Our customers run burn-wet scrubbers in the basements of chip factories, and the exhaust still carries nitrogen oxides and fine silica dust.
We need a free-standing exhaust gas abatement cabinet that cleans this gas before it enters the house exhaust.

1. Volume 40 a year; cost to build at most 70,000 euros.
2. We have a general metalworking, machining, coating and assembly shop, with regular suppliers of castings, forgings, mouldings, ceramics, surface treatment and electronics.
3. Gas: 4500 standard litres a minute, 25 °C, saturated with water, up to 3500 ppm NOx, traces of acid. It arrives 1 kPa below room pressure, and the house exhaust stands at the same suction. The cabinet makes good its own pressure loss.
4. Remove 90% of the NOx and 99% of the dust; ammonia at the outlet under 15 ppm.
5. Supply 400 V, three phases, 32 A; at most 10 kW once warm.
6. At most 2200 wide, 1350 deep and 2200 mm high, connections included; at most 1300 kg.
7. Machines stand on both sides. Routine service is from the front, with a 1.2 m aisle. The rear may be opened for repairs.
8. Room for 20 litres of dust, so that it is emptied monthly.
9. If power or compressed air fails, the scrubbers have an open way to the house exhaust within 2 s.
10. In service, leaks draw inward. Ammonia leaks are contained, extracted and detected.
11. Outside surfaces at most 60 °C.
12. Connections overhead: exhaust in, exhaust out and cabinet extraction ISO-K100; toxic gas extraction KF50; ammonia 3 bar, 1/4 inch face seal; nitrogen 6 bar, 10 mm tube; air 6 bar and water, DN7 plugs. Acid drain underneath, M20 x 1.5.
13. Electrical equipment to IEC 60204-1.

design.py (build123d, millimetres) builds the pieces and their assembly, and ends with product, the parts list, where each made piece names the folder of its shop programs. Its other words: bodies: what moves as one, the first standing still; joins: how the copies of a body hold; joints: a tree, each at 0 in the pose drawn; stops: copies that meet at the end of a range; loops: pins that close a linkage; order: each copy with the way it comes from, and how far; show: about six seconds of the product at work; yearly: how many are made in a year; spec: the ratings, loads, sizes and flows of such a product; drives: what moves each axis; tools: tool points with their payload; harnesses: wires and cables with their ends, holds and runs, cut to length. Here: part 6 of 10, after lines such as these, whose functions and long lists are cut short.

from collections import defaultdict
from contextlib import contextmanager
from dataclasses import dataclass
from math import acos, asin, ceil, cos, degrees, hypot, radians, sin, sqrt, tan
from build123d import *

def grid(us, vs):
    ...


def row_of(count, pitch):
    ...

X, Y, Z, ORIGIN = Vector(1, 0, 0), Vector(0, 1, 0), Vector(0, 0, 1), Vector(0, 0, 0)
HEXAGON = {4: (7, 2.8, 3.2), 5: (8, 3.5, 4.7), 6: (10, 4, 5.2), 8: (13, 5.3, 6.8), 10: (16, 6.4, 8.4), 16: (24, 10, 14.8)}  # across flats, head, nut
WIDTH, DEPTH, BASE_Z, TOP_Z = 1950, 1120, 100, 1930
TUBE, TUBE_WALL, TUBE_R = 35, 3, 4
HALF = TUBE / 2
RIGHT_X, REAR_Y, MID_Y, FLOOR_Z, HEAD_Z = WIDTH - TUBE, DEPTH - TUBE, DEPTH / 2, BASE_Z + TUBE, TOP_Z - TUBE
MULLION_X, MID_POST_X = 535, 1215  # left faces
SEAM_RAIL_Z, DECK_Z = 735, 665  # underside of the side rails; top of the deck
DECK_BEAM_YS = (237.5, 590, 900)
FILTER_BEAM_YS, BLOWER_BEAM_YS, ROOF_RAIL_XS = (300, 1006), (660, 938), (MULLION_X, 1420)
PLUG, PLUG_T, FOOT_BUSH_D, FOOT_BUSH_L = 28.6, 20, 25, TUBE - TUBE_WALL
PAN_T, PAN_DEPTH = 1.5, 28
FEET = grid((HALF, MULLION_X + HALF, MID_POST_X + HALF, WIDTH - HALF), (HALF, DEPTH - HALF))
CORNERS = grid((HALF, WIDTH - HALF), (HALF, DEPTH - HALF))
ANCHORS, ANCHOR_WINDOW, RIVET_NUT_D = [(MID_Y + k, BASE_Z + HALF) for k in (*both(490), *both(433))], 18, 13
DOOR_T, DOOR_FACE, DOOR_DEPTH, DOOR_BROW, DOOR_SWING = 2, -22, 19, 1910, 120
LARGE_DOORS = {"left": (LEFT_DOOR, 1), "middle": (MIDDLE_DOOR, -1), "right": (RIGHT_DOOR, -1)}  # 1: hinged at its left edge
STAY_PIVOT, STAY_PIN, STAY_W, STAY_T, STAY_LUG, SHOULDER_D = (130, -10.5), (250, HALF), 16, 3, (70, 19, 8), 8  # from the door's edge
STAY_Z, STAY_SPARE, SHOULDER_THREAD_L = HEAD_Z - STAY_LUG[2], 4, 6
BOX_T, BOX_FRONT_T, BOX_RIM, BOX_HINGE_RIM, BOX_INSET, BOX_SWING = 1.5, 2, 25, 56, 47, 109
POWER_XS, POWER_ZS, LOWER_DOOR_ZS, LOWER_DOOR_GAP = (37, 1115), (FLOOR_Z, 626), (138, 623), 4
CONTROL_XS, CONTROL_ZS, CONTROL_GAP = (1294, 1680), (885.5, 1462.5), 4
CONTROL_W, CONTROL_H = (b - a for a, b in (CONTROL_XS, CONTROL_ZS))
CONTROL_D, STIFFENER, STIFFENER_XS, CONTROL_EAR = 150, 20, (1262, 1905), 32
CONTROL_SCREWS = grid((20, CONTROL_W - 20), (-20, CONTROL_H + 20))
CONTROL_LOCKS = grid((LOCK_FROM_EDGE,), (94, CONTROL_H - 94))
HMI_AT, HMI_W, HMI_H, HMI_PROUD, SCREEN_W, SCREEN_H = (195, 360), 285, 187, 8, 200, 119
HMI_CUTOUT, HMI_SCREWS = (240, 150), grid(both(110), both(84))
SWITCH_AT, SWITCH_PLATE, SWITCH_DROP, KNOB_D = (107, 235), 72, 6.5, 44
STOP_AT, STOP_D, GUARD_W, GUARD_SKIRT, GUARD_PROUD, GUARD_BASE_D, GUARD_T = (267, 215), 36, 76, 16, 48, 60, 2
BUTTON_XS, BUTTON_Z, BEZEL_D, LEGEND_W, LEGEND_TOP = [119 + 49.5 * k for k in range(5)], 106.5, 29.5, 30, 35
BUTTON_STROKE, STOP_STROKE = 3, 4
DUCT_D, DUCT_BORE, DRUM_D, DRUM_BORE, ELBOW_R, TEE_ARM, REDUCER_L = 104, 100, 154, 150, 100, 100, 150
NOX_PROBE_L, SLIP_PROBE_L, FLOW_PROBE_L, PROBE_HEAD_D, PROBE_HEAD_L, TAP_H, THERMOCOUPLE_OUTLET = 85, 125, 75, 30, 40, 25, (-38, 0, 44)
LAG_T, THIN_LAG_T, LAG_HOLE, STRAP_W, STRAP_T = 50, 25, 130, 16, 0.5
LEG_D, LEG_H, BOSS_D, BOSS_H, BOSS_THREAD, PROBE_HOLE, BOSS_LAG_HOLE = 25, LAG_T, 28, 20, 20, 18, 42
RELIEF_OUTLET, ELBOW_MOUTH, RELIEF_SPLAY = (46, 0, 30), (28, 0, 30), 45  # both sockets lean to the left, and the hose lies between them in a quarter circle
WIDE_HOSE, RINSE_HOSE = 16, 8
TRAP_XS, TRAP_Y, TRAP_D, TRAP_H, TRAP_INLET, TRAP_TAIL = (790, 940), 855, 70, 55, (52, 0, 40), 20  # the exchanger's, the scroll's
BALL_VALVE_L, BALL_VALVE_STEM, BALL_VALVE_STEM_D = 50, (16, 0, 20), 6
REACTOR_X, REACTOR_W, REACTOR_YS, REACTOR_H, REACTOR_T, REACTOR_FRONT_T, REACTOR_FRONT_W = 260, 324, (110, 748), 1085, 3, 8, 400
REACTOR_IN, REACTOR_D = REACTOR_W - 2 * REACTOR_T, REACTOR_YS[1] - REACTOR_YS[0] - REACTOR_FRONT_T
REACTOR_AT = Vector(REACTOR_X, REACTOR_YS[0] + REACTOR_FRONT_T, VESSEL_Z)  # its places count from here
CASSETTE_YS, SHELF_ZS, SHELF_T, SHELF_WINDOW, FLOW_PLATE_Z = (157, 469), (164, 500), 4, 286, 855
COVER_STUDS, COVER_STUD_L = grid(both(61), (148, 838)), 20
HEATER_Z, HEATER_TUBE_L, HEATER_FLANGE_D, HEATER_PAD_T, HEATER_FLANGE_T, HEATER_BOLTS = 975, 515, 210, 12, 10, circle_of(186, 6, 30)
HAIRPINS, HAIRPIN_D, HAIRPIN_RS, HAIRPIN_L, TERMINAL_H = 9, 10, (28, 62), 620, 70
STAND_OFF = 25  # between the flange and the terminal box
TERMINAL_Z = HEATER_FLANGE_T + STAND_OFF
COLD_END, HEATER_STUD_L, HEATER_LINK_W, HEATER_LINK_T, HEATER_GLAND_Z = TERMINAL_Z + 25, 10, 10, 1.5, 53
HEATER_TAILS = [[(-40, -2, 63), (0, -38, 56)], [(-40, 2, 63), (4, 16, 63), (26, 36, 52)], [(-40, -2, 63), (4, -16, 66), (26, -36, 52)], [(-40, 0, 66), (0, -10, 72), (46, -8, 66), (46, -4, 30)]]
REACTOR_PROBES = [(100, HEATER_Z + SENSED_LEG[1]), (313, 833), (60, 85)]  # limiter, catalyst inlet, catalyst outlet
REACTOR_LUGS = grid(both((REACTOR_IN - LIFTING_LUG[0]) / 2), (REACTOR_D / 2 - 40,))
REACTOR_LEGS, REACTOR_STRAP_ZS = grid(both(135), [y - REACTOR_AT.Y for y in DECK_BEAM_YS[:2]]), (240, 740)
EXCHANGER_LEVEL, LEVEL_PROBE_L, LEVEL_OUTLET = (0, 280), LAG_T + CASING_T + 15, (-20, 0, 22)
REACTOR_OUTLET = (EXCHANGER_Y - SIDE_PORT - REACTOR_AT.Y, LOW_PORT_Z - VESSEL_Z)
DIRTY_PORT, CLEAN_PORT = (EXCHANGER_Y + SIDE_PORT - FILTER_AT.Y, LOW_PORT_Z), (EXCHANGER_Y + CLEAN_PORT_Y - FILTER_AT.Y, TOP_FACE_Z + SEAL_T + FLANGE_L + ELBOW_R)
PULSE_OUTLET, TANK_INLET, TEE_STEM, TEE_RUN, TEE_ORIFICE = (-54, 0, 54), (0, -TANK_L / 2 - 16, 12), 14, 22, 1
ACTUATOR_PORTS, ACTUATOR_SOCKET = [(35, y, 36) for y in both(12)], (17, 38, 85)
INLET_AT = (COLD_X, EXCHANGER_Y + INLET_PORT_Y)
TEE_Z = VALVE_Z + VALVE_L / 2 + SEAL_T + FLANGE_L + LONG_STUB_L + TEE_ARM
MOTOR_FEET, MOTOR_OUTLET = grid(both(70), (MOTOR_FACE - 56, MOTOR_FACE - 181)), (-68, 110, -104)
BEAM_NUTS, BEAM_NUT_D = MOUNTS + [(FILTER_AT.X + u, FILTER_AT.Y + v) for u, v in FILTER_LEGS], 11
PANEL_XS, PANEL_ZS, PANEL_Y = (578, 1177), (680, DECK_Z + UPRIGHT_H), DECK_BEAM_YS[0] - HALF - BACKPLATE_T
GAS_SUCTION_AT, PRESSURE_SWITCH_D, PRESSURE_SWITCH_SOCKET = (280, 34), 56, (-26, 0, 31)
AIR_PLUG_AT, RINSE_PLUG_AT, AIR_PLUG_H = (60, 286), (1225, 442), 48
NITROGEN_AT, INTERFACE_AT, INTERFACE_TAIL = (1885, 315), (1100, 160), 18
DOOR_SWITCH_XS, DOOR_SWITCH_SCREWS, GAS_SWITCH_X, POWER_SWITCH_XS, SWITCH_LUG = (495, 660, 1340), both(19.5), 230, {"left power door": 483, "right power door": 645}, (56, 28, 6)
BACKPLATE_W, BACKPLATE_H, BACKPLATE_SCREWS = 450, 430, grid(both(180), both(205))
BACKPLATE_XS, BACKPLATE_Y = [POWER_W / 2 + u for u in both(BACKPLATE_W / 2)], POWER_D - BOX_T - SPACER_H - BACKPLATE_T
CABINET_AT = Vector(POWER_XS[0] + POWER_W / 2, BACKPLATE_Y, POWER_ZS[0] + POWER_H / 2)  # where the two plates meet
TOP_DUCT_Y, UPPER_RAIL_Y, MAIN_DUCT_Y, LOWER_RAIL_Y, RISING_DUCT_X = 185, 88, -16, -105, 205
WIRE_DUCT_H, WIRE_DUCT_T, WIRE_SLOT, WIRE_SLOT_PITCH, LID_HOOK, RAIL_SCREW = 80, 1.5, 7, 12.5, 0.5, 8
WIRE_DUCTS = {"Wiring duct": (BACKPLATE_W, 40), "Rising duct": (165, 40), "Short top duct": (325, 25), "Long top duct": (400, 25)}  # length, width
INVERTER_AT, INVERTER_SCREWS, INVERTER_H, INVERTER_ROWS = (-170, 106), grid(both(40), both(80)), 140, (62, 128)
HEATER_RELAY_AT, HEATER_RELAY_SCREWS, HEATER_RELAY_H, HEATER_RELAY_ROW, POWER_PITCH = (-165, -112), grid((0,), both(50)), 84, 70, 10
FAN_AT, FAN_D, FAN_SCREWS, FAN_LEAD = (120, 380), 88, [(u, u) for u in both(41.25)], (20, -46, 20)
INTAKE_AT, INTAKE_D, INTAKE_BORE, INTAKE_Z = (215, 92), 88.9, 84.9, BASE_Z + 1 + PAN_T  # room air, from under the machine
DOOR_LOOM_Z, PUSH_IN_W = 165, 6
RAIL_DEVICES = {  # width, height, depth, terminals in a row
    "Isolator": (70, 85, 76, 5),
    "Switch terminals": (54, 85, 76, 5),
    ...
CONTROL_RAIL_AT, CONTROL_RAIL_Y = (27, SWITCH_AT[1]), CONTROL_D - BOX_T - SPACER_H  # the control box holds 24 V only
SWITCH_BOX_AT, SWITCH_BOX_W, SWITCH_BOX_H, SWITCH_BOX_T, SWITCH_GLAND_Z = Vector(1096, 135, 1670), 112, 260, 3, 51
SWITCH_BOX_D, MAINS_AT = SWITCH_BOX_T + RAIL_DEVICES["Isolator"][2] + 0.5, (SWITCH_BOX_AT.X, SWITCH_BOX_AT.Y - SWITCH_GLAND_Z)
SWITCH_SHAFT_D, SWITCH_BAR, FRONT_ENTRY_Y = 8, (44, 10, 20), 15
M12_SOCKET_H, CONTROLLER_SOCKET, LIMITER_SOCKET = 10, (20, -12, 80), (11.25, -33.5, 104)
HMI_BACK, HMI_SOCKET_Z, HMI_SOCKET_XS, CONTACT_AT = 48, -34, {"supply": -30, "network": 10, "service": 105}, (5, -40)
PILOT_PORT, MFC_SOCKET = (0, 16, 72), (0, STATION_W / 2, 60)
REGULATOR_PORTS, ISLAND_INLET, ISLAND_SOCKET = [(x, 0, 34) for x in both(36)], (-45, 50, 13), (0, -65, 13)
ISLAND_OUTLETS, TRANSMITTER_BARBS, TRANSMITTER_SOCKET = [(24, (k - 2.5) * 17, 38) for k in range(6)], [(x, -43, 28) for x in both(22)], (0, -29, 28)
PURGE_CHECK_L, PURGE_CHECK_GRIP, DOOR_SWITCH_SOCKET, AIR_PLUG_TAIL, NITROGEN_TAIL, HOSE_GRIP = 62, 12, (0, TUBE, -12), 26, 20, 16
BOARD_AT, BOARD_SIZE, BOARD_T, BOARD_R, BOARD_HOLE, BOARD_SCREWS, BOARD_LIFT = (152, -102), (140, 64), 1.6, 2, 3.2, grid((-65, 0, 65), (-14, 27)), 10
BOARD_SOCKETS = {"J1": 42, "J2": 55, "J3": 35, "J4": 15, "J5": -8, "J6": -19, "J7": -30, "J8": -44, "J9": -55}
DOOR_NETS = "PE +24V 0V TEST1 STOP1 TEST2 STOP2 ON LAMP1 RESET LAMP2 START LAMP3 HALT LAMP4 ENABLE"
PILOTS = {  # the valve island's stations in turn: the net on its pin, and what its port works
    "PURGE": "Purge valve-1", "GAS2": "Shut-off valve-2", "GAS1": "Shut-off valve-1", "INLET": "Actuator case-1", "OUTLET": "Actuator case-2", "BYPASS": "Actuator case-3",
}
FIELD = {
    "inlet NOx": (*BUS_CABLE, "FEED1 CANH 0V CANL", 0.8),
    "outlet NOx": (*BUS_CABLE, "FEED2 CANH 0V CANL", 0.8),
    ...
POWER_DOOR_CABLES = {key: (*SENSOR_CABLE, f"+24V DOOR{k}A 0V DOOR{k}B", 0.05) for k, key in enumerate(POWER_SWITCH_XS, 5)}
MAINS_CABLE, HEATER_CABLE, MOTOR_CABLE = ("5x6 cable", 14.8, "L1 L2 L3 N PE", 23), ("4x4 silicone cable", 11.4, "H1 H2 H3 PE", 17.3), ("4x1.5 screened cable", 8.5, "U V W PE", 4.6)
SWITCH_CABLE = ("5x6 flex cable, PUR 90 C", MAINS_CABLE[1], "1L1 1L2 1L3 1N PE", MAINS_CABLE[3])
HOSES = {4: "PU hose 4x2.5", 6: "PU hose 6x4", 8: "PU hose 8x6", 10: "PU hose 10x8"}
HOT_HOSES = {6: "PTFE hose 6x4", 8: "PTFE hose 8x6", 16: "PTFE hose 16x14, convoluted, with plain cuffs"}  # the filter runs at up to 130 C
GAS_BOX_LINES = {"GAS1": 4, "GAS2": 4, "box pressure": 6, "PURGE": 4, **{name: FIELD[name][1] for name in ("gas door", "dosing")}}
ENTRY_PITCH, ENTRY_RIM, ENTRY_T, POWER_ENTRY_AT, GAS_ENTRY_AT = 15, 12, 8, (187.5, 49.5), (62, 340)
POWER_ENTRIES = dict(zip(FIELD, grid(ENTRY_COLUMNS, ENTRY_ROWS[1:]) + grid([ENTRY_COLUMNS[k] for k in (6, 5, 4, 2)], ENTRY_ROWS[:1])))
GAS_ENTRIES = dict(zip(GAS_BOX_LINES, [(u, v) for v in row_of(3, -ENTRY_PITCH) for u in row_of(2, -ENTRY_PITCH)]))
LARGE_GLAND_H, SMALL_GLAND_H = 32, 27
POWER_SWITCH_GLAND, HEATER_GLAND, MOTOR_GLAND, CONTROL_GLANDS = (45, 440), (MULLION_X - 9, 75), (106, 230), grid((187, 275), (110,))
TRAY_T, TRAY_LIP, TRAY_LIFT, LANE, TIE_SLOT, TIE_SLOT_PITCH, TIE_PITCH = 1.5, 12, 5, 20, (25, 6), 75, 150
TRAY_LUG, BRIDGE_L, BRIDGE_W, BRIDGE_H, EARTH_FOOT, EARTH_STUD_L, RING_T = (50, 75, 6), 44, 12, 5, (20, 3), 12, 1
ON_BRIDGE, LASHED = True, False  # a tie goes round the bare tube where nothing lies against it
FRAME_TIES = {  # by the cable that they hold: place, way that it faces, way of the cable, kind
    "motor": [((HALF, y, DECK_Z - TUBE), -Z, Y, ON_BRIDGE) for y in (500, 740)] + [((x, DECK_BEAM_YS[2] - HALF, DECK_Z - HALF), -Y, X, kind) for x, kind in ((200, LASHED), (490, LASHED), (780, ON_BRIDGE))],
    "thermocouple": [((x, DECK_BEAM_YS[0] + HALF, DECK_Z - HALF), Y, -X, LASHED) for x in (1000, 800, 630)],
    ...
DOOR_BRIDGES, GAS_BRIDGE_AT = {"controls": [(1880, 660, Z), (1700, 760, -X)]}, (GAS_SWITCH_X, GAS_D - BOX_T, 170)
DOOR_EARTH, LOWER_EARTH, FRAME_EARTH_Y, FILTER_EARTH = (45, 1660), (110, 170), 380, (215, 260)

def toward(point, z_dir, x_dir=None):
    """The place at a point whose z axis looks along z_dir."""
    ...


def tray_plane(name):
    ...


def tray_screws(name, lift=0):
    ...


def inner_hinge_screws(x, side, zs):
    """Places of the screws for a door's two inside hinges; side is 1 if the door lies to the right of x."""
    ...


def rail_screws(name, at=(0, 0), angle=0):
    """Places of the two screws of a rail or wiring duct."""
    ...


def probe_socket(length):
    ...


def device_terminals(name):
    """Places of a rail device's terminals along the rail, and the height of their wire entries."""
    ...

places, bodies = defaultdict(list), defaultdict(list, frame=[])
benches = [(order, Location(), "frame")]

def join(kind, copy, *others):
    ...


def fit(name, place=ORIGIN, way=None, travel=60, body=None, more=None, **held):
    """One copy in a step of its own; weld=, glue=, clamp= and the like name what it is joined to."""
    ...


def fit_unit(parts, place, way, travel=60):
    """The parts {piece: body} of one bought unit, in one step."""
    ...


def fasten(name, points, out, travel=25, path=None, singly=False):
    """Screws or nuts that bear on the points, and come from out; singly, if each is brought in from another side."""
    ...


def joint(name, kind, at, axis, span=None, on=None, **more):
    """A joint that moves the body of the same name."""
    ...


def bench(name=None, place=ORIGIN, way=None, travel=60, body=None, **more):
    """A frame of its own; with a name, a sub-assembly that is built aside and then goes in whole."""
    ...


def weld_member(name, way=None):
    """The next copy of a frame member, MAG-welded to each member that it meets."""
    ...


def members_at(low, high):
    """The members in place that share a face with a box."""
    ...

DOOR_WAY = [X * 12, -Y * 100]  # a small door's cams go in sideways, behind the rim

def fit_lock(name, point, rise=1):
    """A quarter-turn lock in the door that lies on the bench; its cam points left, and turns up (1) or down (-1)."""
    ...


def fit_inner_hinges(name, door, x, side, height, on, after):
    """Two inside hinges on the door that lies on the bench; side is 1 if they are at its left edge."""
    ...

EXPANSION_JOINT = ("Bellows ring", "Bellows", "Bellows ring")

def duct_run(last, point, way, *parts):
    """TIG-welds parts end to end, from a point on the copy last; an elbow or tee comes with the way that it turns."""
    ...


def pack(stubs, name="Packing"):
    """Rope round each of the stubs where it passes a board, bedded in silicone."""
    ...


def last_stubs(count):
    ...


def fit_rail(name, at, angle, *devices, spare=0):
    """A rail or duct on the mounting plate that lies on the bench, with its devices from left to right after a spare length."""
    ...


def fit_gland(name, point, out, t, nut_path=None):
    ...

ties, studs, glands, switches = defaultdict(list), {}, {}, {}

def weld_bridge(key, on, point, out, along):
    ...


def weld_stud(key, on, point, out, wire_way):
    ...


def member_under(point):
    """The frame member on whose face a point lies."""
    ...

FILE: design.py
def fit_control_box():
    """The box with its door and controls, into the right door that lies on the bench."""
    with bench("control box", (CONTROL_XS[0], 0, CONTROL_ZS[0]), Y, 120):
        wrap = fit("Control box wrap")
        for x, z in rail_screws("Terminal rail", CONTROL_RAIL_AT):
            fit("Plate spacer", toward((x, CONTROL_D - BOX_T, z), -Y), -Y, weld=wrap)
        sides = [fit("Control box side", ORIGIN, -X, weld=wrap), fit("Control box side", (CONTROL_W - BOX_INSET - BOX_T, 0, 0), X, weld=wrap)]
        fit("Control box front", ORIGIN, -Y, weld=[wrap, *sides])
        weld_bridge("control door", sides[1], (CONTROL_W - BOX_INSET - BOX_T, 60, 360), -X, -Z)
        weld_stud("control box", wrap, (145, CONTROL_D - BOX_T, 345), -Y, -Z)
        for key, name, point in zip(("controls", "network"), ("Small gland", "Network gland"), CONTROL_GLANDS):
            glands[key] = fit_gland(name, (*point, 0), -Z, BOX_T)
        with bench(place=toward((0, CONTROL_RAIL_Y, 0), -Y)):
            fit_rail("Terminal rail", CONTROL_RAIL_AT, 0, "Door terminals", spare=92)
        harness("Control box earth", wires("PE", 1.5, 0, terminals("Door terminals-2", 1, 0), earth_lug("control box")))
        put_nuts("control box")
        with bench("control door", (0, DOOR_FACE, 0), body="control door", path=DOOR_WAY):
            door = fit("Control door")
            for x in (235, 150):
                weld_bridge("control door", door, (x, DOOR_T, DOOR_LOOM_Z), Y, -X)
            weld_stud("control door", door, (60, DOOR_T, DOOR_LOOM_Z), Y, X)
            put_nuts("control door")
            fit_inner_hinges("control door", door, CONTROL_W, -1, CONTROL_H, "right door", {"control lock 1": 90, "control lock 2": 90})
            fit("Control door gasket", ORIGIN, Y, glue=door)
            for k, point in enumerate(CONTROL_LOCKS):
                fit_lock(f"control lock {k + 1}", point)
            with bench(place=toward(ORIGIN, -Y)):
                join("glue", *fit_unit(dict.fromkeys(("Touch panel case", "Touch panel bezel", "Touch panel keypad", "Touch panel screen")), HMI_AT, Z))
                fasten("Screw M4x8", [(HMI_AT[0] + u, HMI_AT[1] + v, -DOOR_T) for u, v in HMI_SCREWS], -Z)
                pair = fit_unit({"Rotary switch": None, "Rotary switch knob": "rotary switch"}, SWITCH_AT, Z)
                joint("rotary switch", "hinge", SWITCH_AT, Z, (0, 90), holds_by=pair)
                fit("Stop guard", STOP_AT, Z)
                pair = fit_unit({"Stop switch": None, "Stop mushroom": "emergency stop"}, (*STOP_AT, GUARD_T), Z, 110)
                joint("emergency stop", "slide", STOP_AT, -Z, (0, STOP_STROKE), holds_by=pair)
                for x, cap, name in zip(BUTTON_XS, ("Green button", "Blue button", "White button", "White button"), ("on button", "reset button", "start button", "halt button")):
                    join("glue", *fit_unit({"Legend holder": None, "Legend plate": None}, (x, BUTTON_Z), Z))
                    pair = fit_unit({"Button switch": None, cap: name}, (x, BUTTON_Z, 2), Z)
                    joint(name, "slide", (x, BUTTON_Z), -Z, (0, BUTTON_STROKE), holds_by=pair)
                fit("Service socket", (BUTTON_XS[-1], BUTTON_Z), Z)
                fasten("Ring nut", [(*point, -DOOR_T) for point in (SWITCH_AT, STOP_AT, *grid(BUTTON_XS, (BUTTON_Z,)))], -Z, 60)
        fasten("Screw M5x6", [(x, BOX_FRONT_T, z) for x, z in inner_hinge_screws(CONTROL_W, -1, (0, CONTROL_H))], Y)
    fasten("Screw M5x10", [(CONTROL_XS[0] + u, BOX_FRONT_T, CONTROL_ZS[0] + v) for u, v in CONTROL_SCREWS], Y)


# ---- Wiring: each line names the stages that it passes, from its source on; lines that pass the same stages are one bundle

harnesses = []
PLUG_L = {"M12": 40, "RJ45": 22, "USB-A": 24, "ring": 11, "pluggable": 10, "ferrule": 5}
WIRE_D, BUNDLE_SPREAD = {0.5: 1.7, 0.75: 2.3, 1.5: 3, 4: 4.2, 6: 4.8}, 1.4
CORE_COLOURS = "brown white blue black grey pink red violet orange yellow green white-brown white-blue white-black white-red white-grey".split()
MAINS_COLOURS, EARTH_COLOUR = "brown black grey blue".split(), "green-yellow"


@dataclass
class Stage:
    """An end or a hold: where the free cable starts, its way there, and the way in which a bundle stands off its seat."""
    name: str
    at: Vector
    way: Vector
    words: dict
    is_end: bool = False
    off: Vector = None


def listed(vector):
    return [round(v, 2) + 0 for v in Vector(vector)]


def place_of(copy):
    name, _, number = copy.rpartition("-")
    return places[name][int(number) - 1]


def on_copy(copy, point, *ways):
    """A point and ways on a piece, where its copy lies."""
    plane = Plane(place_of(copy))
    return plane.from_local_coords(Vector(point)), *(plane.from_local_coords(way) - plane.origin for way in ways)


def end(copy, by, point, out, label="", row=None, **more):
    at, out, row = on_copy(copy, point, out, row or (Y if out.X else X))
    return Stage(f"{copy} {label}".strip(), at + out * PLUG_L.get(by.split()[0], 0), out, {"on": copy, "by": by, "at": listed(at), "out": listed(out), "row": listed(row), **more}, True)


def m12(copy, point, out, pins=4, **more):
    return end(copy, f"M12 {pins}", Vector(point) + out * M12_SOCKET_H, out, keyed="numbered sleeve", **more)


def ferrules(copy, points, out, label):
    """One wire at each of the points."""
    pins = {"pins": {str(k + 1): listed(on_copy(copy, point)[0]) for k, point in enumerate(points)}} if points[1:] else {}
    return end(copy, "ferrule", sum(map(Vector, points), ORIGIN) / len(points), out, label, **pins)


def terminals(copy, side, *poles):
    """Terminals in the upper (1) or lower (-1) row of a device, counted from the left."""
    name = copy.rpartition("-")[0]
    if name in RAIL_DEVICES:
        (xs, z), (width, height, *_) = device_terminals(name), RAIL_DEVICES[name]
        if name == "Isolator":
            xs, z = [x - width / 2 for x in xs], z + SWITCH_BOX_T
    elif name == "Inverter":
        xs, z, height = row_of(8, POWER_PITCH), INVERTER_ROWS[0], INVERTER_H
    else:
        xs, z, height = row_of(5 + side, POWER_PITCH), HEATER_RELAY_ROW, HEATER_RELAY_H
    return ferrules(copy, [(xs[k], side * height / 2, z) for k in poles], Y * side, f"{'upper' if side > 0 else 'lower'} {poles[0] + 1}")


def board_plug(ref):
    side = 1 if ref == "J1" else -1
    at, out = on_copy("Sensor board-1", (BOARD_SOCKETS[ref], side * (BOARD_SIZE[1] / 2 + PLUG_L["pluggable"]), BOARD_T + 4), Y * side)
    return Stage(ref, at, out, {"board": "Sensor board-1", "ref": ref, "fitted_in_place": True, "keyed": "coding pins"}, True)


def earth_lug(key):
    return end(studs[key], "ring M6", Z * EARTH_FOOT[1], X, row=Z)


def grip(copy, point, along, label=""):
    at, way = on_copy(copy, point, along)
    return Stage(f"{copy} {label}".strip(), at, way, {"by": copy})


def gland_grip(key, side=1):
    """side is 1 for a cable that leaves its box here."""
    return grip(glands[key], Z * (SMALL_GLAND_H - 10) / 2, Z * side)


def tie(copy, point, along, label=""):
    at, way, off = on_copy(copy, point, along, Z)
    return Stage(f"{copy} {label}".strip(), at, way, {"tie": copy}, off=off)


def lane(name, v, first, last, sense=1):
    """The ties along one lane of a tray; sense is -1 toward its start."""
    return [tie(f"{name}-1", (k * TIE_PITCH, v, TRAY_T), X * sense, f"lane {v:g} tie {k + 1}") for k in range(first, last + sense, sense)]


def breakout(name, at, way):
    return Stage(name, Vector(at), way, {})


def cable(kind, d, nets, amps, *way):
    """The nets stand in the order of the far plug's pins."""
    used = [(k, net) for k, net in enumerate(nets.split()) if net != "-"]
    colours = MAINS_COLOURS if amps > 2 else CORE_COLOURS
    cores = [[net, str(n + 1), str(k + 1), *((EARTH_COLOUR, 0) if net == "PE" else (colours[k % len(colours)], amps))] for n, (k, net) in enumerate(used)]
    return way, [d], "cables", [{"kind": kind, "d": d, "from": way[0].name, "to": way[-1].name, **({"cores": cores} if cores else {})}]


def hose(d, *way, hot=False):
    return cable((HOT_HOSES if hot else HOSES)[d], d, "", 0, *way)


def wires(nets, size, amps, *way, colour="blue", first=1):
    """Single wires, from the pin first onward."""
    rows = [[net, f"{way[0].name}.{first + k}", f"{way[-1].name}.{k + 1}", f"{size} mm2 {'flex ' + EARTH_COLOUR if net == 'PE' else colour}", amps * (net != "PE")] for k, net in enumerate(nets.split())]
    return way, [WIRE_D[size]] * len(rows), "wires", rows


def swept(a, b, points, reach):
    """The rounded way of a free cable from one stage over the points to the next: its length, and the middle of each bend."""
    first, last = (points[0], points[-1]) if points else (b.at, a.at)
    corners = [a.at, a.at + a.way * min(reach, 0.38 * (first - a.at).length), *points, b.at + b.way * (1 if b.is_end else -1) * min(reach, 0.38 * (last - b.at).length), b.at]
    legs = [q - p for p, q in zip(corners, corners[1:])]
    room = [leg.length / (1 if k in (0, len(legs) - 1) else 2) for k, leg in enumerate(legs)]
    length, middles = sum(leg.length for leg in legs), []
    for k, corner in enumerate(corners[1:-1]):
        half, cut = radians(legs[k].get_angle(legs[k + 1])) / 2, min(room[k:k + 2])
        if half > 0.05:
            radius = cut / tan(half)
            length -= 2 * (cut - radius * half)
            middles.append(corner + (legs[k + 1].normalized() - legs[k].normalized()).normalized() * radius * (1 / cos(half) - 1))
    return [ceil(length), *map(listed, middles)] if middles else [ceil(10 * length) / 10]  # a straight run is pulled taut


def duct_round(*points):
    """Names the wiring duct in which a long wire lies for most of its way."""
    legs = list(zip(points, points[1:]))
    length = sum((b - a).length for a, b in legs)
    for name, (duct_l, duct_w) in WIRE_DUCTS.items():
        for k, place in enumerate(places[name] if name != "Rising duct" else ()):
            x, _, z = place.position
            inside = sum(max(0, min(max(a.X, b.X), x + duct_l) - max(min(a.X, b.X), x)) for a, b in legs if max(abs(a.Z - z), abs(b.Z - z)) < duct_w / 2)
            if inside + duct_w / 2 > length / 2 > TIE_PITCH:
                return {"in": f"{name}-{k + 1}"}
    return {}


def harness(name, *lines, dressed=(), ducted=False, twisted=(), wrapped=(), slack=None, after=None):
    """Laid after the last step, unless another is named. Runs are named by the stage that they lead to: dressed ones are bent by hand, wrapped ones lie in spiral wrap, and slack is the length that a door takes up."""
    stages, spans, arrivals = {}, {}, defaultdict(set)
    own = {"name": name, "after": after or benches[-1][0][-1]["put"][-1], "ends": {}, "holds": {}, "runs": [], "wires": [], "cables": []}
    for way, *_ in lines:
        stops = [item for item in way if isinstance(item, Stage)]
        for a, b in zip(stops, stops[1:]):
            arrivals[b.name].add(a.name)
    for (a, *way), sizes, kind, rows in lines:
        own[kind] += rows
        points = []
        for item in way:
            if not isinstance(item, Stage):
                points.append(Vector(item))
                continue
            meeting = [Stage(f"before {item.name}", item.at - item.way * max(LANE, 1.5 * len(arrivals[item.name])), item.way, {}, off=item.off)] if item.off and len(arrivals[item.name]) > 1 else []
            for b in (*meeting, item):
                stages.update({a.name: a, b.name: b})
                spans.setdefault((a.name, b.name), (points, []))[1].extend(sizes)
                a, points = b, []
    for key, stage in stages.items():
        if stage.off:
            across = max(hypot(*sizes) * (BUNDLE_SPREAD if sizes[1:] else 1) for pair, (_, sizes) in spans.items() if key in pair)
            stages[key] = stage = Stage(key, stage.at + stage.off * across / 2, stage.way, stage.words)
        own["ends" if stage.is_end else "holds"][key] = stage.words if stage.is_end else {**stage.words, "at": listed(stage.at), "along": listed(stage.way)}
    for (a, b), (points, sizes) in spans.items():
        if ducted or b in dressed:
            own["runs"].append({"via": [a, *map(listed, points), b], "dressed": True, **duct_round(stages[a].at, *points, stages[b].at), **({"cover": "twisted"} if b in twisted else {})})
        else:
            length, *bends = swept(stages[a], stages[b], points, max(10 * max(sizes), 4 * hypot(*sizes)))
            via = [a, length + (slack or {}).get(b, 0), *bends, b]
            own["runs"].append({"via": via, "cover": "spiral"} if b.removeprefix("before ") in wrapped and sizes[1:] else via)
    harnesses.append(own)


def through_ducts(a, b, k):
    """The way of the k-th wire from one stage to another, by the nearest slots of the wiring ducts; wires that share a slot lie one over the other."""
    def slot(x):
        return CABINET_AT.X + ((x - CABINET_AT.X) // WIRE_SLOT_PITCH + 0.5) * WIRE_SLOT_PITCH

    def way_in(stage):
        top = stage.at.Z > CABINET_AT.Z + UPPER_RAIL_Y
        middle, half = Vector(slot(stage.at.X), stage.at.Y + 0.7 * (stage.at.X - slot(stage.at.X)), CABINET_AT.Z + (TOP_DUCT_Y if top else MAIN_DUCT_Y)), WIRE_DUCTS["Long top duct" if top else "Wiring duct"][1] / 2
        outside = middle - stage.way * (half + abs(middle.Z - stage.at.Z)) / 2
        return [outside, middle + Z * (k % 5 - 2) * (half - 10) / 2] if stage.is_end else [stage.at + stage.way * LANE]

    first, last = way_in(a), way_in(b)
    rising = slot(CABINET_AT.X - BACKPLATE_W / 2 + RISING_DUCT_X + (k % 3 - 1) * WIRE_SLOT_PITCH)
    corners = [(rising, BACKPLATE_Y - 18 - 7 * (k % 8), way[-1].Z) for way in (first, last)] if abs(first[-1].Z - last[-1].Z) > UPPER_RAIL_Y else []
    return [a, *first, *corners, *last[::-1], b]


def put_nuts(*keys, onward=()):
    """The nuts on earth studs; onward is their way from over the stud to the outside."""
    for key in keys:
        place = benches[-1][1].inverse() * place_of(studs[key]) * Pos(0, 0, EARTH_FOOT[1] + RING_T)
        out, body = Plane(place).z_dir, next(body for body, own in bodies.items() if studs[key] in own)
        fit("Nut M6", place, out, 30, body, {"path": onward and [out * 15, *onward]})

# Nets on the upper and the lower terminals of the devices in the power cabinet, from the left
STRIP_CABLES = {
    "Door terminals-1": {**POWER_DOOR_CABLES, "controls": FIELD["controls"]},
    "Signal terminals-1": {name: FIELD[name] for name in reversed(list(FIELD)[len(BOARD_SOCKETS):]) if name != "controls"},
}
STRIPS = {copy: [(name, net) for name, (_, _, nets, _) in own.items() for net in nets.split() if net != "-"] for copy, own in STRIP_CABLES.items()}
DOOR_STRIP, BOARD_FEED = [net for _, net in STRIPS["Door terminals-1"]], len(STRIPS["Signal terminals-1"])
# The safety relay drops all its outputs on a stop, an open door, the limiter or either ammonia detector.
# It closes the heater's contactors, and passes the calls for ammonia on to GAS1 and GAS2, only while CARRIER, BOXVENT and VENT prove flow and extraction.
SCHEMATIC = {
    "Power terminals-1": ("PE PE PE PE PE", ""),
    "Switch terminals-1": ("1L1 1L2 1L3", "- - - 1N PE"),
    "Heater breaker-1": ("1L1 1L2 1L3", "2L1 2L2 2L3"),
    "Blower breaker-1": ("1L1 1L2 1L3", "5L1 5L2 5L3"),
    "Control breaker-1": ("1L1", "6L1"),
    "Control breaker-2": ("24V0", "+24V"),
    "Contactor-1": ("4L1 4L2 4L3 SAFE1 0V +24V", ""),
    "Contactor-2": ("2L1 2L2 2L3 SAFE2 0V MIRROR2", ""),
    "Heater relay-1": ("4L1 4L2 4L3 PE HEAT 0V", ""),
    "Inverter-1": ("", "5L1 5L2 5L3 PE RUN SPEED SAFE3 0V"),
    "Power supply-1": ("24V0 - 0V", "6L1 1N PE"),
    "Controller-1": ("+24V 0V READY", "HEAT RUN - ON RESET START HALT LAMP1 LAMP2 LAMP3 LAMP4 PURGE GASFLOW LEVEL"),
    "Input module-1": ("+24V 0V SPEED DOSE", "SHUT1 OPEN1 SHUT2 OPEN2 SHUT3 OPEN3 FLOW PPM"),
    "Output module-1": ("SAFE3 0V", "INLET OUTLET BYPASS CALL1 CALL2 PULSE1 PULSE2 PULSE3 COMMON ONLINE ALARM"),
    "Safety relay-1": (
        "+24V 0V RESET READY LIMIT MIRROR2 SAFE1 SAFE2 SAFE3 LEAK VENTLEAK CARRIER BOXVENT VENT ENABLE",
        "TEST1 STOP1 TEST2 STOP2 " + " ".join(f"DOOR{k}A DOOR{k}B" for k in range(1, 7)) + " CALL1 CALL2 GAS1 GAS2",
    ),
    "Temperature limiter-1": ("+24V 0V - LIMIT", ""),
    "Signal terminals-1": (" ".join(net for _, net in STRIPS["Signal terminals-1"]), ""),
    "Door terminals-1": (" ".join("-" if net in DOOR_STRIP[:k] else net for k, net in enumerate(DOOR_STRIP)), ""),  # its like poles are bridged
}
BRIDGED = {"PE": "Power terminals-1", "+24V": "Signal terminals-1", "0V": "Signal terminals-1"}  # each load has a terminal of its own there
WIRE_SIZES = {  # by the start of the net's name: mm2, amps, colour; the others are 0.5 mm2
    ("1L",): (6, 23, "black"), ("2L", "3L", "4L"): (4, 17.3, "black"), ("5L",): (1.5, 5.6, "black"), ("6L",): (1.5, 1.3, "black"),
    ("1N",): (1.5, 1.3, "blue"), ("PE",): (1.5, 0, EARTH_COLOUR), ("+24V", "24V"): (0.75, 6.1, "red"), ("0V",): (0.75, 6.1, "white-blue"),
}
HEAVY_EARTHS = {"Switch terminals-1": 6, "Heater relay-1": 4, "Inverter-1": 4}  # mm2
DOOR_DEVICES = {  # in the order of the door terminals
    "control box": "PE", "control door": "PE", "Touch panel case-1": "+24V 0V", "Stop switch-1": "TEST1 STOP1 TEST2 STOP2",
    **{f"Button switch-{k + 1}": f"+24V {net} LAMP{k + 1} 0V" for k, net in enumerate(("ON", "RESET", "START", "HALT"))},
    "Rotary switch-1": "+24V ENABLE",
}


def wire_cabinet():
    """Single wires between the devices on the two mounting plates."""
    nets, lines = defaultdict(list), []
    for copy, rows in SCHEMATIC.items():
        for side, row in zip((1, -1), rows):
            for pole, net in enumerate(row.split()):
                nets[net].append(terminals(copy, side, pole))
    del nets["-"]
    for net, stages in nets.items():
        stages.sort(key=lambda stage: stage.at.X)
        bridged = [stage for stage in stages if stage.words["on"] == BRIDGED.get(net)]
        size, amps, colour = next((value for starts, value in WIRE_SIZES.items() if net.startswith(starts)), (0.5, 0.75, "blue"))
        loads = [stage for stage in stages if stage not in bridged]
        for a, b in zip(bridged[:len(loads)], loads, strict=True) if bridged else zip(stages, stages[1:]):
            section = HEAVY_EARTHS.get(b.words["on"], size) if net == "PE" else size
            lines.append(wires(net, section, amps, *through_ducts(a, b, len(lines)), colour=colour))
    plug, bus = board_plug("J1"), terminals("Controller-1", -1, 16, 17)
    fork = breakout("board fork", (plug.at.X - 2 * LANE, plug.at.Y - 10, CABINET_AT.Z + MAIN_DUCT_Y), -X)
    for first, pair, far in ((1, "+24V 0V", terminals("Signal terminals-1", 1, BOARD_FEED, BOARD_FEED + 1)), (3, "CANH CANL", bus)):
        lines.append(wires(pair, 0.5, 2.3 if first == 1 else 0.05, *through_ducts(plug, fork, 2)[:3], *through_ducts(fork, far, 2), first=first))
    for pole, net, size, amps, colour in [(k, f"3L{k + 1}", *WIRE_SIZES["2L", "3L", "4L"]) for k in range(3)] + [(5, "MIRROR1", 0.5, 0.1, "blue")]:
        a, b = (terminals(f"Contactor-{k}", -1, pole) for k in (1, 2))
        lines.append(wires(net, size, amps, a, *(stage.at - Z * (20 + 6 * pole) for stage in (a, b)), b, colour=colour))
    lines.append(wires("0V>PE", 1.5, 0, *through_ducts(terminals("Power supply-1", 1, 3), terminals("Switch terminals-1", 1, 4), len(lines)), colour=EARTH_COLOUR))
    a, b = terminals("Power terminals-1", -1, 7), earth_lug("power box")
    lines.append(wires("PE", 6, 0, a, (a.at.X, b.at.Y, b.at.Z + 2), b))
    harness("Cabinet", *lines, ducted=True, twisted=(fork.name, bus.name))
    put_nuts("power box")


def on_strip(name):
    """The terminals that take a cable's cores."""
    (copy,) = [copy for copy, own in STRIP_CABLES.items() if name in own]
    return terminals(copy, -1, *(pole for pole, (own, _) in enumerate(STRIPS[copy]) if own == name))


def switch_plug(key, **more):
    return m12(switches[key], DOOR_SWITCH_SOCKET, Y, **more)


def hose_socket(copy, mouth=ELBOW_MOUTH):
    return end(copy, "fitting", Vector(mouth) - X * HOSE_GRIP, X)


def from_cabinet(name, *way):
    """A field cable from its terminals, through the entry plate, and on along the way."""
    number = list(FIELD).index(name)
    if number < len(BOARD_SOCKETS) - 1:
        start = [board_plug(f"J{number + 2}")]
    elif name == "thermocouple 1":
        start = [end("Temperature limiter-1", "ferrule", LIMITER_SOCKET, -Y, "input", pitch=5)]
    elif name == "network":
        start = [end("Controller-1", "RJ45", CONTROLLER_SOCKET, Z, "network", fitted_in_place=True), *ties["network"]]
    else:
        start = [on_strip(name), *ties["door cable"] * (name == "controls")]
    return cable(*FIELD[name], *start, grip("Cabinet entry plate-1", (*POWER_ENTRIES[name], ENTRY_T / 2), Z, name), *way)


def into_gas_box(name):
    return grip("Gas box entry plate-1", (*GAS_ENTRIES[name], ENTRY_T / 2), -Z, name)


def tray_ways(riser, cross, rear):
    """Ways up the signal riser, then left or right along the cross tray, or back along the rear tray, each as far as a tie."""
    def up(last, first=0):
        return lane("Signal riser", riser, first, last)

    def left(last, first=0):
        return up(9, first) + lane("Cross tray", cross, 5, last, -1)

    def right(last, first=0):
        return up(9, first) + lane("Cross tray", cross, 7, last)

    def back(last, first=0):
        holds = lane("Rear tray", rear, 0, last)
        return right(7, first) + [(holds[0].at.X, tray_plane("Cross tray").origin.Y - cross, HEAD_Z - 3 * TRAY_LIP)] + holds

    return up, left, right, back


ROUND_INLET = [(INLET_AT[0] - 115, y, TEE_Z + 45) for y in (290, 450)]  # to the bypass valve, past the inlet's tee


def wire_power():
    outputs = ferrules("Inverter-1", [(x, -INVERTER_H / 2, INVERTER_ROWS[1]) for x in row_of(4, POWER_PITCH)], -Y, "motor")
    harness("Blower", cable(*MOTOR_CABLE, outputs, (MOTOR_GLAND[0], outputs.at.Y, MOTOR_GLAND[1] + 10), gland_grip("motor"), *ties["motor"], end("Motor case-1", "lead", MOTOR_OUTLET, -X)))
    at, way = on_copy("Heater flange-1", (8 - DRUM_BORE / 2, 0, TERMINAL_Z + HEATER_GLAND_Z), X)
    jacket = Stage("jacket", at, -way, {"by": "strip", "at": listed(at), "along": listed(-way)}, True)
    lines = [cable(*HEATER_CABLE, terminals("Heater relay-1", -1, *range(4)), *ties["heater"], gland_grip("heater"), *lane("Power riser", -LANE, 0, 5),
                   (MULLION_X - 35, at.Y + 4, at.Z - 10), gland_grip("drum", -1), jacket)]
    lugs = [end(f"Phase link-{k + 1}", "ring M4", (HAIRPIN_RS[1], 0, HEATER_LINK_T), X.rotate(Axis.Z, angle), row=Z) for k, angle in enumerate((-135, -135, 135))] + [earth_lug("heater")]
    for k, (net, lug, corners) in enumerate(zip(HEATER_CABLE[2].split(), lugs, HEATER_TAILS)):
        points = [on_copy("Heater flange-1", Z * STAND_OFF + corner)[0] for corner in corners]
        lines.append(wires(net, 4, HEATER_CABLE[3] * (net != "PE"), jacket, *points, lug, colour=f"silicone {MAINS_COLOURS[k]}", first=k + 1))
    harness("Heater", *lines, dressed=[lug.name for lug in lugs])
    box, filter_lug = earth_lug("box back"), earth_lug("filter")
    harness("Frame earth", wires("PE", 6, 0, box, earth_lug("frame at box back")), wires("PE", 6, 0, filter_lug, filter_lug.at - Vector(0, 8, 68), earth_lug("frame at filter")))
    put_nuts("heater", "box back", "frame at box back", "filter", "frame at filter")


def wire_field(after):
    up, left, right, back = tray_ways(-LANE, LANE, -1.5 * LANE)
    probes = [*up(1), (MID_POST_X + 50, PANEL_Y - 25, DECK_Z - 40), *ties["probes"]]
    heads = [end(copy, "lead", THERMOCOUPLE_OUTLET, -X) for copy in ("Thermocouple-2", "Thermocouple-1", "Short thermocouple-1")]
    flow = m12("Flow sensor-1", Z * FLOW_PROBE_L, Z)
    past_exchanger = [(MID_POST_X + 50, PANEL_Y - 25, flow.at.Z - 80), (flow.at.X, PANEL_Y + 80, flow.at.Z)]
    to_vent = [*left(2), (MULLION_X - 30, 340, HEAD_Z - 30), *ties["vent"]]
    harness(
        "Field",
        from_cabinet("inlet NOx", *right(7), m12("NOx sensor-1", probe_socket(NOX_PROBE_L), -X)),
        from_cabinet("outlet NOx", *probes, m12("NOx sensor-2", probe_socket(NOX_PROBE_L), -X)),
        from_cabinet("slip", *probes, m12("Ammonia slip sensor-1", probe_socket(SLIP_PROBE_L), -X)),
        *(from_cabinet(f"pressure {k}", *up(last), m12(f"Pressure transmitter-{k}", TRANSMITTER_SOCKET, -Y)) for k, last in ((1, 2), (2, 3), (3, 3))),
        from_cabinet("thermocouple 1", *left(2), heads[0]),
        from_cabinet("thermocouple 2", *left(2), (heads[1].at.X - 15, 270, HEAD_Z - 70), heads[1]),
        *(from_cabinet(f"pulse {k + 1}", *way, end(f"Pulse valve-{k + 1}", "lead", PULSE_OUTLET, -X)) for k, way in enumerate((right(7), back(1), back(2)))),
        *(from_cabinet(f"position {k + 1}", *way, m12(f"Actuator case-{k + 1}", ACTUATOR_SOCKET, X)) for k, way in enumerate((left(5), back(3), left(5) + ROUND_INLET))),
        *(from_cabinet(f"door {k + 1}", *left(k + 2), (DOOR_SWITCH_XS[k] + 10, 225, HEAD_Z - 30), switch_plug(f"door {k + 1}")) for k in (0, 1)),
        from_cabinet("door 3", *up(9), switch_plug("door 3")),
        from_cabinet("pilots", *up(4), (1130, 175, 1010), m12("Valve island-1", ISLAND_SOCKET, -Y, 8)),
        from_cabinet("dosing", *up(4), into_gas_box("dosing"), m12("Flow controller-1", MFC_SOCKET, Y, fitted_in_place=True)),
        from_cabinet("leak", *up(6), m12("Ammonia detector-1", probe_socket(NOX_PROBE_L), -X)),
        from_cabinet("gas door", *up(4), into_gas_box("gas door"), *ties["gas door"], switch_plug("gas door", fitted_in_place=True)),
        from_cabinet("gas flow", *up(6), *past_exchanger, flow),
        from_cabinet("box suction", *up(6), m12("Pressure switch-1", PRESSURE_SWITCH_SOCKET, -X)),
        from_cabinet("vent suction", *to_vent[:-1], m12("Pressure switch-2", PRESSURE_SWITCH_SOCKET, -X, after="Pressure switch-2")),
        from_cabinet("vent leak", *to_vent, m12("Ammonia detector-2", probe_socket(NOX_PROBE_L), -X, after="Ammonia detector-2")),
        from_cabinet("interface", *up(9), m12("Interface socket-1", -Z * INTERFACE_TAIL, -Z, after="@roof")),
        wrapped=(left(5)[-1].name, right(7)[-1].name), after=after,
    )
    over_beam = [(heads[2].at.X + 10, DECK_BEAM_YS[0] + 35, DECK_Z + 25), heads[2].at - Z * 70]
    under_deck = [*ties["box side"], (POWER_XS[1] - BOX_INSET + 15, DECK_BEAM_YS[0] + 25, DECK_Z - HALF), *ties["thermocouple"]]
    harness(
        "Deck sensors",
        from_cabinet("thermocouple 3", *under_deck, *over_beam, heads[2]),
        from_cabinet("level", *under_deck[:-1], *ties["level"], end("Level switch-1", "lead", LEVEL_OUTLET, -X)),
        after=after,
    )
    harness("Fan", from_cabinet("fan", end("Cabinet fan-1", "lead", FAN_LEAD, -Y)), after=after)
    harness("Power door switches", *(cable(*kind, on_strip(key), switch_plug(key)) for key, kind in POWER_DOOR_CABLES.items()), after=after)


def lay_hoses(after):
    up, left, right, back = tray_ways(LANE, 0, 1.5 * LANE)
    barbs = [[end(f"Pressure transmitter-{k}", "fitting", point, -Y, label) for label, point in zip(("plus", "minus"), TRANSMITTER_BARBS)] for k in (1, 2, 3)]
    taps = [end(f"Pressure tap-{k}", "fitting", Z * TAP_H, Z) for k in (1, 2, 3)]
    pilots = {net: end("Valve island-1", "fitting", ISLAND_OUTLETS[k], Z, f"port {k + 1}") for k, net in enumerate(PILOTS)}
    to_actuators = {"INLET": left(5, 7), "OUTLET": back(2, 7), "BYPASS": left(5, 7) + ROUND_INLET}
    regulated, raw = (end("Air regulator-1", "fitting", point, way, label) for point, way, label in zip(REGULATOR_PORTS, (-X, X), ("out", "in")))
    harness(
        "Air and pressure hoses",
        *(hose(6, barbs[0][k], barbs[0][k].at + Vector(88 - 8 * k, -4, 10), *right(10, 4), taps[k], hot=True) for k in (0, 1)),
        hose(6, barbs[1][1], *up(8, 4), (taps[2].at.X - 10, PANEL_Y - 35, taps[2].at.Z - 10), taps[2]),
        *(hose(6, pilots[net], *way, end(PILOTS[net], "fitting", ACTUATOR_PORTS[1], X)) for net, way in to_actuators.items()),
        hose(8, raw, *left(1, 8), end("Coupling plug-1", "fitting", -Z * AIR_PLUG_TAIL, -Z, after="@roof")),
        after=after,
    )
    harness(
        "Gas panel hoses",
        hose(8, regulated, end("Valve island-1", "fitting", ISLAND_INLET, -X, "supply")),
        *(hose(4, pilots[net], into_gas_box(net), end(copy, "fitting", PILOT_PORT, Y)) for net, copy in PILOTS.items() if net in GAS_BOX_LINES),
        hose(6, barbs[2][1], end("Gas box entry plate-1", "fitting", (*GAS_ENTRIES["box pressure"], ENTRY_T), Z)),
        after=after,
    )
    feed, branch = end("Nitrogen valve-1", "fitting", Z * (BALL_VALVE_L - HOSE_GRIP), Z), end("Nitrogen tee-1", "fitting", (-TEE_RUN, 0, TEE_STEM), -X, "purge")
    harness(
        "Nitrogen hoses",
        hose(10, end("Nitrogen fitting-1", "fitting", Z * (HOSE_GRIP - NITROGEN_TAIL), -Z, after="@roof"), feed),
        hose(6, branch, *lane("Cross tray", -LANE, 8, 4, -1), end("Purge check valve-1", "fitting", Z * (PURGE_CHECK_L - PURGE_CHECK_GRIP), Z)),
        after=after,
    )
    harness("Relief hose", hose(WIDE_HOSE, hose_socket("Relief valve-1", RELIEF_OUTLET), hose_socket("Hose elbow-3"), hot=True), after=after)
    plug = end("Coupling plug-2", "fitting", -Z * AIR_PLUG_TAIL, -Z, after="@roof")
    harness("Rinse hose", hose(RINSE_HOSE, hose_socket("Rinse nozzle-1"), (*RINSE_PLUG_AT, CLEAN_PORT[1]), plug, hot=True), after=after)
    traps = [hose_socket(f"Drain trap-{k}", TRAP_INLET) for k in (1, 2)]
    harness(
        "Drain hoses",
        hose(WIDE_HOSE, hose_socket("Hose elbow-1"), *ties["drain"], traps[0], hot=True),
        hose(WIDE_HOSE, hose_socket("Hose elbow-2"), traps[1], hot=True),
        after=after,
    )


def wire_controls():
    poles = " ".join(DOOR_DEVICES.values()).split()
    (wall, first, second), hinged = ties["control door"], ties["controls"][-len(DOOR_BRIDGES["controls"])]
    sockets = {key: end("Touch panel case-1", by, (x, 0.5 - HMI_CUTOUT[1] / 2, HMI_SOCKET_Z), -Y, key, fitted_in_place=key != "service") for (key, x), by in zip(HMI_SOCKET_XS.items(), ("pluggable 3.81 2", "RJ45", "USB-A"))}
    over = wall.at + Vector(-70, 40, 90)
    loom, lines, tails, pin = terminals("Door terminals-2", 1, *range(1, len(poles))), [], [], 1
    for copy, nets in list(DOOR_DEVICES.items())[1:]:
        if copy in studs or copy.startswith("Touch"):
            tails.append(earth_lug(copy) if copy in studs else sockets["supply"])
        else:
            side = 1 if place_of(copy).position.Z < first.at.Z else -1
            tails.append(end(copy, "ferrule", (0, side * CONTACT_AT[0], CONTACT_AT[1]), Y * side, pitch=4))
        lines.append(wires(nets, 0.5, 0.8 * (nets != "PE"), loom, over, wall, first, *[second] * (tails[-1].at.X < second.at.X), tails[-1], colour="flex blue", first=pin))
        pin += len(nets.split())
    cores = terminals("Door terminals-2", -1, *map(poles.index, DOOR_NETS.split()))
    harness(
        "Controls",
        from_cabinet("controls", *ties["controls"], gland_grip("controls", -1), cores),
        from_cabinet("network", *ties["controls"], gland_grip("network", -1), over, wall, first, sockets["network"]),
        *lines,
        cable("USB cable", 4, "", 0, sockets["service"], end("Service socket-1", "lead", (0, 11, -16), Y)),
        wrapped=(wall.name, first.name, hinged.name), slack={first.name: 75, hinged.name: 45},
    )


def wire_main_switch():
    """The supply drops straight into the main switch; all that goes on from there is switched and protected."""
    roof = Vector(*MAINS_AT, TOP_Z + 12)
    supply = Stage("supply", roof, -Z, {"by": "open", "at": listed(roof), "out": listed(-Z)}, True)
    line, load = (terminals("Isolator-1", side, *range(5)) for side in (1, -1))
    harness("Mains", cable(*MAINS_CABLE, line, gland_grip("line"), gland_grip("roof", -1), supply))
    entries = [(x, FRONT_ENTRY_Y, RAIL_DEVICES["Switch terminals"][2]) for x in device_terminals("Switch terminals")[0]]
    way = [*ties["cabinet top"], gland_grip("to main switch"), *ties["main switch"], gland_grip("load", -1)]
    harness("Main switch", cable(*SWITCH_CABLE, ferrules("Switch terminals-1", entries, Z, "front"), *way, load))


def bond_doors(name, *keys, drop=0, slack=0):
    """An earth wire over the hinges of each door."""
    lugs = [(earth_lug(f"frame at {key}"), earth_lug(key)) for key in keys]
    harness(name, *(wires("PE", 4, 0, a, *[stage.at + stage.way * drop for stage in (a, b) if drop], b) for a, b in lugs), slack={b.name: slack for _, b in lugs})


# ---- Frame, from left to right
frame_boxes = {}
weld_member("Front left post")
for names, way in (
    (("Side base rail", "Cross rail", "Side seam rail", "Roof rail", "Rear post"), Y),
    (("Long base rail", "Long base rail", "Long upper rail", "Long upper rail", "Long upper rail", "Long upper rail", "Middle post", "Middle post", "Cross rail", "Cross rail"), X),
    (("Right bay rail", "Right bay rail", "Right bay rail", "Right bay rail", "Front right post", "Rear post", "Side base rail", "Side seam rail", "Roof rail"), X),
    (("Cross rail", "Deck strut", "Deck strut", "Outer deck beam", "Middle deck beam", "Outer deck beam", "Panel upright", "Panel upright", "Blower beam", "Blower beam", "Filter beam", "Filter beam", "Roof rail", "Roof rail"), Z),
    (("Mullion", "Hinge jamb"), -Y),
):
    for name in names:
        weld_member(name, way)
for x, y in CORNERS:
    fit("Post plug", (x, y, TOP_Z - PLUG_T), Z, weld=members_at((x - 5, y - 5, HEAD_Z), (x + 5, y + 5, TOP_Z)))
for sizes, side in LARGE_DOORS.values():
    x = sizes["xs"][side < 0] + side * STAY_PIN[0]
    fit("Stay lug", (x, STAY_PIN[1], STAY_Z), -Z, weld=members_at((x - 5, 0, HEAD_Z), (x + 5, TUBE, TOP_Z)))
for x, y in FEET:
    seat = members_at((x - 5, y - 5, BASE_Z), (x + 5, y + 5, BASE_Z + 10))[0]
    fit("Post plug" if "post" in seat else "Foot bush", (x, y, BASE_Z), -Z, weld=seat)
for name, x0, x1 in (("Left floor pan", TUBE, MULLION_X), ("Middle floor pan", MULLION_X + TUBE, MID_POST_X), ("Right floor pan", MID_POST_X + TUBE, RIGHT_X)):
    fit(name, (x0, TUBE, BASE_Z + 1), -Z, weld=members_at((x0, TUBE, BASE_Z), (x1, REAR_Y, BASE_Z + PAN_DEPTH)))  # stitched and sealed
fit("Intake collar", (*INTAKE_AT, INTAKE_Z), Z, weld="Left floor pan-1")
for key, spots in FRAME_TIES.items():
    for k, (point, out, along, kind) in enumerate(spots):
        if kind is ON_BRIDGE:
            weld_bridge(key, member_under(point), point, out, along)
        else:
            ties[key].append(Stage(f"{key} tie {k + 1}", Vector(point), along, {"tie": member_under(point)[0]}, off=out))
JAMB_XS = dict(zip(LARGE_DOORS, (TUBE, MID_POST_X - TUBE, RIGHT_X)))
for key, point, out, wire_way in (
    *((f"{name} door", (JAMB_XS[name], HALF, DOOR_EARTH[1]), X * side, -Z) for name, (_, side) in LARGE_DOORS.items()),
    ("box back", (MULLION_X + HALF, FRAME_EARTH_Y, FLOOR_Z), Z, -Y),
    ("filter", (RIGHT_X, FILTER_BEAM_YS[0], FLOOR_Z + TUBE), Z, -X),
):
    weld_stud(f"frame at {key}", member_under(point), point, out, wire_way)
fit("Tray lug", toward(tray_screws("Power riser")[0], X), Y, 20, weld="Mullion-1")
fit("Switch bracket", toward(SWITCH_BOX_AT, -Y), Y, weld="Hinge jamb-1")
for k, (x, y) in enumerate(FEET):
    with bench(f"foot {k + 1}", (x, y, 0), -Z):
        fit_unit({"Foot spindle": None, "Foot pad": None}, ORIGIN, None)
        fit("Nut M16", (0, 0, BASE_Z - HEXAGON[16][2]), Z, 100)  # locks the foot against the frame
for k, (x, out) in enumerate(((0, -X), (WIDTH, X))):
    for nut in fasten("Anchor nut", [(x, y, z) for y, z in ANCHORS], out):
        join("crimp", nut, f"Side base rail-{k + 1}")
for x, y in BEAM_NUTS:
    fit("Beam nut", (x, y, FLOOR_Z + TUBE), Z, crimp=members_at((x - 5, y - 5, FLOOR_Z + HALF), (x + 5, y + 5, FLOOR_Z + TUBE)))

# ---- Reactor
with bench("reactor", REACTOR_AT, Y, 1100):
    left = fit("Reactor left wall", (-REACTOR_W / 2, 0, 0))
    rear = fit("Reactor rear wall", (0, REACTOR_D, 0), X, weld=left)
    fit("Heater tube", toward((0, REACTOR_D - REACTOR_T, HEATER_Z), -Y), X, weld=rear)
    ends = [fit("Reactor end", (0, 0, z), X, weld=[left, rear]) for z in (0, REACTOR_H - REACTOR_T)]
    shelves = [fit("Reactor shelf", (0, 0, z - SHELF_T), X, weld=[left, rear]) for z in SHELF_ZS]
    spreader = fit("Flow plate", (0, 0, FLOW_PLATE_Z), X, weld=[left, rear])
    right = fit("Reactor right wall", (REACTOR_IN / 2, 0, 0), X, weld=[rear, *ends, *shelves, spreader])
    front = fit("Reactor front", ORIGIN, -Y, weld=[left, right, *ends, *shelves])
    for x, z in COVER_STUDS:
        fit("Cover stud", toward((x, -REACTOR_FRONT_T, z), -Y), -Y, weld=front)  # stud-welded
    fit("Heater pad", toward((0, -REACTOR_FRONT_T, HEATER_Z), -Y), -Y, weld=front)
    for x, y in REACTOR_LEGS:
        fit("Leg", (x, y, -LEG_H), -Z, weld=ends[0])
    for x, y in REACTOR_LUGS:
        fit("Lifting lug", (x, y, REACTOR_H), Z, weld=ends[1])
    for y, z in REACTOR_PROBES:
        fit("Long socket", toward((REACTOR_W / 2, y, z), X), X, weld=right)
    reactor_in = duct_run(rear, (0, REACTOR_D, HEATER_Z), Y, "Stub", "Duct flange")
    reactor_out = duct_run(right, (REACTOR_W / 2, *REACTOR_OUTLET), X, "Stub", *EXPANSION_JOINT, "Duct flange")
    fit("Reactor floor board", (0, 0, -LAG_T), -Z, glue=ends[0])  # silicone
    fit("Reactor top board", (0, 0, REACTOR_H), Z, 100, glue=ends[1])
    fit("Reactor rear board", (0, REACTOR_D, 0), Y, 100, glue=rear)
    fit("Heater board", (0, -REACTOR_FRONT_T, 0), -Y, glue=front)
    reactor_boards = [fit("Reactor left board", (-REACTOR_W / 2 - LAG_T, 0, 0), -X, glue=left), fit("Reactor right board", (REACTOR_W / 2, 0, 0), X, 160, glue=right)]
    pack(last_stubs(2))
    for name, (y, z), outlet in zip(("Thermocouple", "Short thermocouple"), REACTOR_PROBES[1:], (Z, -Z)):
        fit(name, toward((REACTOR_W / 2 + LAG_T, y, z), X, -outlet), X, 160)
